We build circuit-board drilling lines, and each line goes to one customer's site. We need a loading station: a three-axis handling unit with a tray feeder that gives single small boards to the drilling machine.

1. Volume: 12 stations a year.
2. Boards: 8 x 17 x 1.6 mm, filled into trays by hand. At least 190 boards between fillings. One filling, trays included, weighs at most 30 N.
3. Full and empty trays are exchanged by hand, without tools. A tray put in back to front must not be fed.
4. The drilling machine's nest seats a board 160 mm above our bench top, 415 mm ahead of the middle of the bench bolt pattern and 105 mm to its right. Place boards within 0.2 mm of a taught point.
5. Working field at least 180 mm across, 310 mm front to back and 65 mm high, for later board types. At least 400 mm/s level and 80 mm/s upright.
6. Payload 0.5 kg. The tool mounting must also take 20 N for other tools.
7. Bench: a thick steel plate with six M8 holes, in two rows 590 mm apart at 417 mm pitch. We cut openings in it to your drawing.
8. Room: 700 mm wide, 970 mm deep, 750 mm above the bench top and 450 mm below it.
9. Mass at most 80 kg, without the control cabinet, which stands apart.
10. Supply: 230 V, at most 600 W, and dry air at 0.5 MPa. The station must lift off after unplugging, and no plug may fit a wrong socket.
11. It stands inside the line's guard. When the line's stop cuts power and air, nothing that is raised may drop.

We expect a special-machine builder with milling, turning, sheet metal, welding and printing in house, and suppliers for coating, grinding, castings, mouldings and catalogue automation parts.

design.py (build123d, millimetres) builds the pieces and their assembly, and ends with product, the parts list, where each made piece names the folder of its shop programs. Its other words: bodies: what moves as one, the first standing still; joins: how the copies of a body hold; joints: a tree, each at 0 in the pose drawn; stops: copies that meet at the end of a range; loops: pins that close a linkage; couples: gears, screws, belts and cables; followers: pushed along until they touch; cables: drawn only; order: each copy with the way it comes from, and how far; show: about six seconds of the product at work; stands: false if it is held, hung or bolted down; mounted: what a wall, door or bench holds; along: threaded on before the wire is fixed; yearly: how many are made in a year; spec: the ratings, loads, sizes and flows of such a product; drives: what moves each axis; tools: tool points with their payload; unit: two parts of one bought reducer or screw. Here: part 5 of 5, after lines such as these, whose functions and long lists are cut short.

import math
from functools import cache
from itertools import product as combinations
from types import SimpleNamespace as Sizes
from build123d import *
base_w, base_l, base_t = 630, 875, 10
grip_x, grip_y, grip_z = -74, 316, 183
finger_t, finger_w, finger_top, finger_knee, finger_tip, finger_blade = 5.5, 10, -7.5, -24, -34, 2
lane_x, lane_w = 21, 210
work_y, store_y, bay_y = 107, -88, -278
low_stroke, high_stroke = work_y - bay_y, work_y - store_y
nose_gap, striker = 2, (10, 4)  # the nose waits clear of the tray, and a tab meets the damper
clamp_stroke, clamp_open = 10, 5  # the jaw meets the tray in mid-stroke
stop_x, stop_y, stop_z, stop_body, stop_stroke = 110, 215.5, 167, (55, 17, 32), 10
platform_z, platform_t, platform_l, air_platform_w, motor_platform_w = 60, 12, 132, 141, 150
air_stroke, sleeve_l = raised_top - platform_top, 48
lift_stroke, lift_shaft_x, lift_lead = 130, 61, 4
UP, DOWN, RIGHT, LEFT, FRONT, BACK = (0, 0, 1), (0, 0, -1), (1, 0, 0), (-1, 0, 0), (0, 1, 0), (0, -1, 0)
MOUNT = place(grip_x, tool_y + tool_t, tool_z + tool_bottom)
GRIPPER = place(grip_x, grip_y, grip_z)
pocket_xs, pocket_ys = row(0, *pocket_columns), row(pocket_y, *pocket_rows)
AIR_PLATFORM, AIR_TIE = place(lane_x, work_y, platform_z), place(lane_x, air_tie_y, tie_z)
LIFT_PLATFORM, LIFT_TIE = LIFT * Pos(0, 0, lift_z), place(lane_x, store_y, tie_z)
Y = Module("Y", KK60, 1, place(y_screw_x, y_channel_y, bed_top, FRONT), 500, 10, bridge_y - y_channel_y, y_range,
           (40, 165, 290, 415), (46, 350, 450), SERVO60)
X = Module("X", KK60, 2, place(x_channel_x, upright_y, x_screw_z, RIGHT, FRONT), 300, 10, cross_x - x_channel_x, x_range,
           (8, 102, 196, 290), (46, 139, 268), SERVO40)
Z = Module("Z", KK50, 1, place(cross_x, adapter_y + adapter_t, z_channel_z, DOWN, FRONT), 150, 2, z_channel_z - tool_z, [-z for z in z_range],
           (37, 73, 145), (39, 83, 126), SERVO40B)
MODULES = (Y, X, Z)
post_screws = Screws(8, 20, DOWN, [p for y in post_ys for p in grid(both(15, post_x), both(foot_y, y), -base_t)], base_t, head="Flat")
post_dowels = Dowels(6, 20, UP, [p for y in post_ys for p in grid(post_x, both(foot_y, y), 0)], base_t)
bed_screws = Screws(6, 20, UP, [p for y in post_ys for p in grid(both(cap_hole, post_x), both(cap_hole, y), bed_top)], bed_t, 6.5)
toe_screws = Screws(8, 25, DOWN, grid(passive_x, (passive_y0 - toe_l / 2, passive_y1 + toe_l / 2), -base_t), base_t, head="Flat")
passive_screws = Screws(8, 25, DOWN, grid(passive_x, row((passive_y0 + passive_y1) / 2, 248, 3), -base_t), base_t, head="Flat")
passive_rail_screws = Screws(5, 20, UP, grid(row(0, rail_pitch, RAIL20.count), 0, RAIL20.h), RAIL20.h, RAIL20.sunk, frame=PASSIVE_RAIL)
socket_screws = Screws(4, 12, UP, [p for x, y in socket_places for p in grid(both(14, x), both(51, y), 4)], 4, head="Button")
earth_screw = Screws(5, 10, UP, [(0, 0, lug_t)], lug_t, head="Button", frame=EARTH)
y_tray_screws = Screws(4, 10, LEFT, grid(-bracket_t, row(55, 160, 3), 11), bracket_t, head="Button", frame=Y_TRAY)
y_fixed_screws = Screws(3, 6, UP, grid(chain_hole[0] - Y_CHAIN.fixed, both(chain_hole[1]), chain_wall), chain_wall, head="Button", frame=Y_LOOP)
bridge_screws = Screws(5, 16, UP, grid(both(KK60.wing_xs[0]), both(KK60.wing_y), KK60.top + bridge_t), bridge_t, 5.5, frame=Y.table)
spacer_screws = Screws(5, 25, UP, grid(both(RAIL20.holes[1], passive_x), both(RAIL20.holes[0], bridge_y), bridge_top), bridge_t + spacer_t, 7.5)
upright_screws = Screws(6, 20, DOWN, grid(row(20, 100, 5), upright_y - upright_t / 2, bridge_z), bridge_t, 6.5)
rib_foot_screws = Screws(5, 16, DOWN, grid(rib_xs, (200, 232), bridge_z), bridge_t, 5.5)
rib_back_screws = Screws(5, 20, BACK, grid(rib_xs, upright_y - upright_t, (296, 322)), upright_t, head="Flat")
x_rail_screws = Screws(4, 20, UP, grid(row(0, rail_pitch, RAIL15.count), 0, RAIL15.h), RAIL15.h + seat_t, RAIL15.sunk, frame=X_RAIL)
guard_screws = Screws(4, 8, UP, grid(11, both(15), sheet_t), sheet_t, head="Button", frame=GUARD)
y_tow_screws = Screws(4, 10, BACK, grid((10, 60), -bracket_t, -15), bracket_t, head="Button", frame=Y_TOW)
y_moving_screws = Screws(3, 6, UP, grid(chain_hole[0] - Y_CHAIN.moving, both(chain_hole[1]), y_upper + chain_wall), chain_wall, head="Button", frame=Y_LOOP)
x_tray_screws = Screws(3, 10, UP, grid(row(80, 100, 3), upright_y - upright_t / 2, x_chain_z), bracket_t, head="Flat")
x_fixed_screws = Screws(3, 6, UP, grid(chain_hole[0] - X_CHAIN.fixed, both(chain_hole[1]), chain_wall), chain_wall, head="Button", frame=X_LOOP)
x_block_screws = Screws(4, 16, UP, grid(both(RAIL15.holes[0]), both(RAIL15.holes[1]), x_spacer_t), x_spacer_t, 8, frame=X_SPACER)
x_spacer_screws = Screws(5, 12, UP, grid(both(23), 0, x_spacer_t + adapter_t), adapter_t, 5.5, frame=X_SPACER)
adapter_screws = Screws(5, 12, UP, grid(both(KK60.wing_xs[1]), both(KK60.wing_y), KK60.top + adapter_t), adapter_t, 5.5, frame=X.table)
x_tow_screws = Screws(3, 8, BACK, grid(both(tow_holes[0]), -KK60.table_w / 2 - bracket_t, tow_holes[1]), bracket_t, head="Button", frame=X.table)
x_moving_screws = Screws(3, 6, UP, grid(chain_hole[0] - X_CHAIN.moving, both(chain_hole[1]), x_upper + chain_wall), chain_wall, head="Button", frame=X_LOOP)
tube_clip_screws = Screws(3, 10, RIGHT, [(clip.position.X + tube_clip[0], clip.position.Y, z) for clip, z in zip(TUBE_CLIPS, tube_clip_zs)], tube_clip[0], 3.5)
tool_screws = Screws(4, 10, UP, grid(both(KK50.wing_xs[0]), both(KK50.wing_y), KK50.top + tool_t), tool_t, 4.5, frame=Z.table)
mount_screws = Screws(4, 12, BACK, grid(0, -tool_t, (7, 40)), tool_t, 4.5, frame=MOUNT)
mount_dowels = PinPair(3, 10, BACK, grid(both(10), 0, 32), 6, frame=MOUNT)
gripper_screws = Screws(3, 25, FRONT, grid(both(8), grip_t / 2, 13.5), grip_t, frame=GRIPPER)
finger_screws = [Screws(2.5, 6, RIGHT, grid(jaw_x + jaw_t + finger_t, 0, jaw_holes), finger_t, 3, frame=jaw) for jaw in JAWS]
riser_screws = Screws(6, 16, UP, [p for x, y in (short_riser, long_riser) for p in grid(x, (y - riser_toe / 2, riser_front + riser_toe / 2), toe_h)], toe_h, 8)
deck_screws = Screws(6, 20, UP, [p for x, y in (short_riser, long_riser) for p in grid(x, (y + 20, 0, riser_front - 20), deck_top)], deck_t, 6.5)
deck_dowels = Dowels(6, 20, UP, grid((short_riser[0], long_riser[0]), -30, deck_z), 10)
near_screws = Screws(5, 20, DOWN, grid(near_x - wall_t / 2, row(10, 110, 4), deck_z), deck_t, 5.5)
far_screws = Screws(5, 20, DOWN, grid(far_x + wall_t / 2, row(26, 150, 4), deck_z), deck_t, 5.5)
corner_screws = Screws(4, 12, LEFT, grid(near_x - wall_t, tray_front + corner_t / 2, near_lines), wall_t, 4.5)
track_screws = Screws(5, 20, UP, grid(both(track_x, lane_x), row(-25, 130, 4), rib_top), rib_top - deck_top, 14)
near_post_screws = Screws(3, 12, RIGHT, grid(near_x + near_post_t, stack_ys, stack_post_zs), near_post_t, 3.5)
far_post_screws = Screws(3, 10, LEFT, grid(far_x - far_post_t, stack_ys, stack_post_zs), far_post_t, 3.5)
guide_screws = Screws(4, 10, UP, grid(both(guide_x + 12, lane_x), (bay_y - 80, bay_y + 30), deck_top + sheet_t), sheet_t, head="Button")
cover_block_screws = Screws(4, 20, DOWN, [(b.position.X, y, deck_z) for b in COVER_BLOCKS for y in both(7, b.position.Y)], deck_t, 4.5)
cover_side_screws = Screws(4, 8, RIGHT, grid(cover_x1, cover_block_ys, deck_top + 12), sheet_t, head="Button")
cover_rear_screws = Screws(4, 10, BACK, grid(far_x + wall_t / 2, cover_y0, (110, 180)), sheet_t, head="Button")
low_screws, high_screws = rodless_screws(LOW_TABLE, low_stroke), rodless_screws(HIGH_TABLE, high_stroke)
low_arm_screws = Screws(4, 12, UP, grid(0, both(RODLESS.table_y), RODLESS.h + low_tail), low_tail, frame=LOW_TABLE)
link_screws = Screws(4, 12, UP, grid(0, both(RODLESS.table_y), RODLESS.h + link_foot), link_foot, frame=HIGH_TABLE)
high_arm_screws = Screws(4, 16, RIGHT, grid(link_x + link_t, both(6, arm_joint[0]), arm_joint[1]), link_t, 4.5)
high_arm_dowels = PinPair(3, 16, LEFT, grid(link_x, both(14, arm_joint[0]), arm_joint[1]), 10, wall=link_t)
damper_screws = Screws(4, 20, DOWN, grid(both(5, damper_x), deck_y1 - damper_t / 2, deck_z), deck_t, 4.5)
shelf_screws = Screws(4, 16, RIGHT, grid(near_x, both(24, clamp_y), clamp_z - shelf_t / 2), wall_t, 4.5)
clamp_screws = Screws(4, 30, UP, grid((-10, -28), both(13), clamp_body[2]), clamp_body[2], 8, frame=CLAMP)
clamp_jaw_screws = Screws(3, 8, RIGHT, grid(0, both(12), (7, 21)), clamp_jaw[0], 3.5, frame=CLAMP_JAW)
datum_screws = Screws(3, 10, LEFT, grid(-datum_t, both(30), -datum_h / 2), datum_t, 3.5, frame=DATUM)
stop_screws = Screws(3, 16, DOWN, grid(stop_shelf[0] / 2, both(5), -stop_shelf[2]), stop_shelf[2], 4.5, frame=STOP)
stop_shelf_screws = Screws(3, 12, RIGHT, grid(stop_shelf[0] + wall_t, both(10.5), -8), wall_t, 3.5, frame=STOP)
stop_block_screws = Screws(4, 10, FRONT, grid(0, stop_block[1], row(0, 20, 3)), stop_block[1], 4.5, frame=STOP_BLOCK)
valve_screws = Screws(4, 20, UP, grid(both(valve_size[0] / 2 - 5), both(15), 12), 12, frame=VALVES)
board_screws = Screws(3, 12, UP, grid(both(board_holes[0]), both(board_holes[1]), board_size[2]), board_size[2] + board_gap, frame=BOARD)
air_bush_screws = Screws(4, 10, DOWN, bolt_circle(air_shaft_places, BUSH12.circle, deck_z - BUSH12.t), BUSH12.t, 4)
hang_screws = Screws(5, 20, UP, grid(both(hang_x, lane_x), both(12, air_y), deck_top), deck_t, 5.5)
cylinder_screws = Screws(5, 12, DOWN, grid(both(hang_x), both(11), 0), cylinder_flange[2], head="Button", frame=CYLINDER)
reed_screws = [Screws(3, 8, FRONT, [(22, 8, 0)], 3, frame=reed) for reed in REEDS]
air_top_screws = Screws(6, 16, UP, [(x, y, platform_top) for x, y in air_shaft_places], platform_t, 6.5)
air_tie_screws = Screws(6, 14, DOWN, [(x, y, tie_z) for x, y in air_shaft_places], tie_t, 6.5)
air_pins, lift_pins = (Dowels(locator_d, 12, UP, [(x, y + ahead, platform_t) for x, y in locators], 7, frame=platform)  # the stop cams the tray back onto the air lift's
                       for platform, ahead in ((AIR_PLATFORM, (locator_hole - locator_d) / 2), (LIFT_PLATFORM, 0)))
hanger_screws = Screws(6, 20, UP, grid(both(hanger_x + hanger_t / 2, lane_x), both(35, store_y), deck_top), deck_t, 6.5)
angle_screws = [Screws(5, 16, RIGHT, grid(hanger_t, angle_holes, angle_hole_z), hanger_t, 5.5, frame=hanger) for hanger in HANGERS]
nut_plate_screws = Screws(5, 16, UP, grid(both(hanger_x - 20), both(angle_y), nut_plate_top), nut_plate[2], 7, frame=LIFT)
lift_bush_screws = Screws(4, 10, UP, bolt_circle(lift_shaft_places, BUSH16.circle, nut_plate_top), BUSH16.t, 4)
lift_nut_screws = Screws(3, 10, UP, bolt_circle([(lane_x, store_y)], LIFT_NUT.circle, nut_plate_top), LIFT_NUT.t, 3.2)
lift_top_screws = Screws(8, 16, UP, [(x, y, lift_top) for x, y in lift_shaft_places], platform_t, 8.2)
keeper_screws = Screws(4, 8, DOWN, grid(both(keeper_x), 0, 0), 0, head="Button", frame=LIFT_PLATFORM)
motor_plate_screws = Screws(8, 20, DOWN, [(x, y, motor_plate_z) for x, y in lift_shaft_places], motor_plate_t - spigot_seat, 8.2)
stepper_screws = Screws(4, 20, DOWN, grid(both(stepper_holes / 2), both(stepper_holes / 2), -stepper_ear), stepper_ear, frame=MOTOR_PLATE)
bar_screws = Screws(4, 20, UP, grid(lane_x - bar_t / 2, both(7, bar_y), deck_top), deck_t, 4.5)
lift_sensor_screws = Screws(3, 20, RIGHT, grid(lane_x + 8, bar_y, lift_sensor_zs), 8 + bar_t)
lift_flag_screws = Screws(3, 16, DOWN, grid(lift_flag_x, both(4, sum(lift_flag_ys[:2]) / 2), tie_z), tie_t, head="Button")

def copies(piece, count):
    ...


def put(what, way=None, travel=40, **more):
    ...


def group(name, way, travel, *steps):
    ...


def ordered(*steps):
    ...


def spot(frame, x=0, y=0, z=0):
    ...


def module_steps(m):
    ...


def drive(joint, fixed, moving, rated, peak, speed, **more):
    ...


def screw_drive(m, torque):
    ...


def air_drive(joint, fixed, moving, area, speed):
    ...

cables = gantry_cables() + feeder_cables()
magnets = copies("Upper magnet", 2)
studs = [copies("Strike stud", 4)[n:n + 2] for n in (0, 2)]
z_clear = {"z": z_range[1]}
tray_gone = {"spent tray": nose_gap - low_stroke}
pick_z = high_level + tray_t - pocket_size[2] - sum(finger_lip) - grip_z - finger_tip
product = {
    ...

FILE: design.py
    "couples": [
        *[{"follows": f"{m.name.lower()} screw", "drive": m.name.lower(), "ratio": sign * 360 / m.lead, "between": m.own("ball screw", "slider"), "unit": True}
          for m, sign in zip(MODULES, (-1, -1, 1))],
        {"follows": "lift screw", "drive": "motor lift", "ratio": 360 / lift_lead, "between": ["Lift ball screw-1", "Lift ball nut-1"], "unit": True},
    ],
    "drives": [
        screw_drive(Y, 0.64), screw_drive(X, 0.32), screw_drive(Z, 0.32),
        drive("motor lift", "Stepper case-1", "Stepper rotor-1", 800, 1400, 40, brake=True),
        air_drive("grip", "Gripper body-1", "Gripper piston-1", 59, 30),
        air_drive("air lift", "Lift cylinder-1", "Lift rod-1", 690, 200),
        air_drive("lower shuttle", "Lower cylinder-1", "Lower carriage-1", 200, 400),
        air_drive("upper shuttle", "Upper cylinder-1", "Upper carriage-1", 200, 300),
        air_drive("clamp", "Clamp cylinder-1", "Clamp slide-1", 200, 50),
        air_drive("stop", "Stop cylinder-1", "Stop slide-1", 100, 50),
    ],
    "tools": [{"on": "Gripper body-1", "at": spot(GRIPPER, z=finger_tip + 4), "payload_kg": 0.5}],
    "cables": cables,
    "order": ordered(
        put("Base plate-1"), put(["Socket-1", "Feeder socket-1"], UP), socket_screws, put("Earth lug-1", UP), earth_screw, post_dowels,
        put(["Short riser-1", "Long riser-1"], UP), riser_screws, deck_dowels,
        group("deck", UP, 480, put("Deck-1"), put("Deck grommet-1", DOWN, 20),
              put(copies("Air bushing", 4), DOWN, 20), air_bush_screws, put(copies("Cylinder block", 2), DOWN), hang_screws,
              group("cylinder", DOWN, 110, put(["Lift cylinder-1", "Lift rod-1", copies("Reed switch", 2)]), reed_screws, put("Cylinder flange-1", UP, 50), put("Nose nut-1", UP, 45),
                    put("Rod nut-1", UP, 15), put("Floating joint-1", UP, 10), put("Rod nut-2", UP, 20), put("Stop sleeve-1", DOWN, 60), put("Rod nut-3", DOWN, 15)),
              cylinder_screws,
              group("nut carrier", DOWN, 40, put("Nut plate-1"), put(copies("Lift bushing", 2), UP), lift_bush_screws, put(["Lift ball nut-1", "Lift ball screw-1"], UP, 200),
                    lift_nut_screws, put(copies("Angle", 4), DOWN), nut_plate_screws, put("Hanger-1", RIGHT), put("Hanger-2", LEFT), angle_screws),
              hanger_screws,
              group("sensor bar", DOWN, 40, put("Sensor bar-1"), put(copies("Lift sensor", 2), RIGHT), lift_sensor_screws, put(copies("Sensor nut", 2), LEFT, 10)), bar_screws,
              put(copies("Tray rail", 2), UP), track_screws,
              group("near wall", UP, 40, put("Near wall-1"), put(copies("Near stack post", 2), RIGHT), near_post_screws), near_screws,
              group("far wall", UP, 40, put("Far wall-1"), put(copies("Far stack post", 2), LEFT), far_post_screws), far_screws,
              put(["Damper bracket-1", copies("Cover block", 2)], UP), damper_screws, cover_block_screws),
        deck_screws,
        put(copies("Air shaft", 4), UP, 240), group("air platform", UP, 160, put("Air platform-1"), air_pins), air_top_screws, put("Air tie plate-1", DOWN, 270), air_tie_screws,
        put(copies("Lift shaft", 2), UP, 260),
        group("lift platform", UP, 160, put("Lift platform-1"), lift_pins, put(["Lift outer ring-1", "Lift inner ring-1"], DOWN, 10), keeper_screws),
        lift_top_screws, put("Lift lock nut-1", UP, 10),
        group("tie plate", DOWN, 70, put("Lift tie plate-1"), put("Lift flag-1", UP, 10), lift_flag_screws),
        put(copies("Shaft washer", 2), DOWN), put("Motor plate-1", DOWN), motor_plate_screws, put("Lift coupling-1", DOWN),
        put(["Stepper case-1", "Stepper rotor-1", "Stepper brake-1"], DOWN), stepper_screws, put("Stepper plug-1", BACK, 10),
        put(["Lower cylinder-1", "Lower carriage-1", copies("Lower switch", 2)], UP, 160), low_screws,
        put("Lower arm-1", path=[[0, 0, striker[1] + 0.5], [-67, 0, 0], [0, 0, 160]]), low_arm_screws,
        put(["Damper-1", "Damper rod-1"], FRONT, 70), put("Damper nut-1", FRONT, 15),
        group("lower tray", UP, 140, put("Tray-1"), put(studs[0], DOWN, 12)), put("Corner post-1", FRONT), corner_screws,
        put(["Near guide-1", "Far guide-1"], UP, 160), guide_screws,
        put("Valve manifold-1", RIGHT), valve_screws, put(copies("Board spacer", 4), RIGHT), put("Junction board-1", RIGHT), board_screws,
        put(["Upper cylinder-1", "Upper carriage-1", copies("Upper switch", 2)], RIGHT), high_screws, put("Arm link-1", RIGHT), link_screws,
        put("Stack sensor-1", RIGHT, 15), put("Stack sensor nut-1", RIGHT, 35),
        put("Barrier emitter-1", RIGHT, 15), put("Stack sensor nut-2", RIGHT, 35), put("Barrier receiver-1", LEFT, 15), put("Stack sensor nut-3", LEFT, 35),
        put("Clamp shelf-1", LEFT), shelf_screws,
        group("clamp", UP, 50, put(["Clamp cylinder-1", "Clamp slide-1"]), put("Clamp jaw-1", RIGHT), clamp_jaw_screws), clamp_screws,
        put("Datum strip-1", LEFT), datum_screws,
        group("stop", UP, 60, put(["Stop cylinder-1", "Stop slide-1"]), put("Stop shelf-1", DOWN), stop_screws, put("Stop block-1", FRONT), stop_block_screws,
              put("Stop bolt-1", BACK, 60), put("Stop nut-1", FRONT, 30)), stop_shelf_screws,
        group("upper tray", UP, 40, put("Tray-2"), put(studs[1], DOWN, 12)),
        group("upper arm", UP, 40, put("Upper arm-1"), put(magnets, DOWN, 10)), high_arm_dowels, high_arm_screws,
        put("Side cover-1", UP, 180), cover_side_screws, cover_rear_screws,
        *[group(f"post {n}", UP, 40, put(f"Post foot-{n}"), put(f"Post tube-{n}", UP), put(f"Post cap-{n}", UP)) for n in (1, 2)], post_screws,
        put("Bed plate-1", UP), bed_screws, put("Y chain tray-1", LEFT), y_tray_screws,
        put("Passive frame-1", UP), toe_screws, passive_screws, put("Passive rail-1", UP), passive_rail_screws, put("Passive block-1", FRONT, 240), put("Block spacer-1", UP),
        module_steps(Y),
        group("bridge", UP, 40, put("Bridge plate-1"), put("Upright-1", UP), upright_screws, put(copies("Rib", 2), UP), rib_foot_screws, rib_back_screws,
              put("Rail seat-1", FRONT), put("X rail-1", FRONT), x_rail_screws, put("X block-1", LEFT, 75)),
        bridge_screws, spacer_screws, module_steps(X), put("Screw guard-1", FRONT), guard_screws,
        put("X chain tray-1", UP), x_tray_screws, put("Y tow arm-1", BACK), y_tow_screws, put("Y chain-1", LEFT, 70), y_fixed_screws, y_moving_screws,
        put("Rail spacer-1", FRONT), x_block_screws, put("X tow arm-1", UP), x_tow_screws, put("Adapter-1", FRONT), adapter_screws, x_spacer_screws,
        put(copies("Tube clip", 2), RIGHT, 15), tube_clip_screws,
        put("X chain-1", BACK, 70), x_fixed_screws, x_moving_screws, module_steps(Z),
        group("tool", FRONT, 40, put("Gripper mount-1"), mount_dowels, put("Tool plate-1", BACK), mount_screws,
              put(["Gripper body-1", "Gripper piston-1", "Gripper spring-1", copies("Gripper lever", 2), copies("Gripper jaw", 2)], FRONT), gripper_screws,
              put("Finger-1", RIGHT), put("Finger-2", LEFT), finger_screws),
        tool_screws,
    ),
    "show": [
        {"move": {**z_clear, **tray_gone, "lower shuttle": -low_stroke, "clamp": -clamp_open, "upper shuttle": -high_stroke}, "seconds": 1},
        {"move": {"lower shuttle": 0, "y": work_y + pocket_ys[-1] - grip_y, "x": lane_x + pocket_xs[2] - grip_x}, "seconds": 0.9},
        {"move": {"motor lift": lift_stroke}, "seconds": 1},
        {"move": {"motor lift": 115}, "seconds": 0.3},
        {"move": {"upper shuttle": 0, "motor lift": 90}, "seconds": 0.7},
        {"move": {"air lift": air_stroke, "motor lift": 70}, "seconds": 0.6},
        {"move": {"clamp": 0, "stop": stop_stroke}, "seconds": 0.2},
        {"move": {"z": pick_z}, "seconds": 0.3},
        {"move": {"grip": 1.05}, "seconds": 0.1},
        {"move": z_clear, "seconds": 0.3},
        {"move": {"y": 100, "x": 180, "motor lift": 30}, "seconds": 0.8},
        {"move": {"z": 0, "motor lift": 0}, "seconds": 0.7},
        {"move": {"grip": 0}, "seconds": 0.1},
    ],
    "stands": False,
    "mounted": ["Base plate-1"],
    "spec": {
        "size": [base_w, base_l, 1077],
        "grams": 68500,
        "volts": 230,
        "watts": 600,
        "loads": [
            {"on": "Tool plate-1", "newtons": 20, "way": list(DOWN), "at": spot(MOUNT)},
            {"on": "Air platform-1", "newtons": 30, "way": list(DOWN), "at": spot(AIR_PLATFORM, 20, 0, platform_t)},
            {"on": "Lift platform-1", "newtons": 30, "way": list(DOWN), "at": spot(LIFT_PLATFORM, 20, 0, platform_t)},
        ],
    },
}
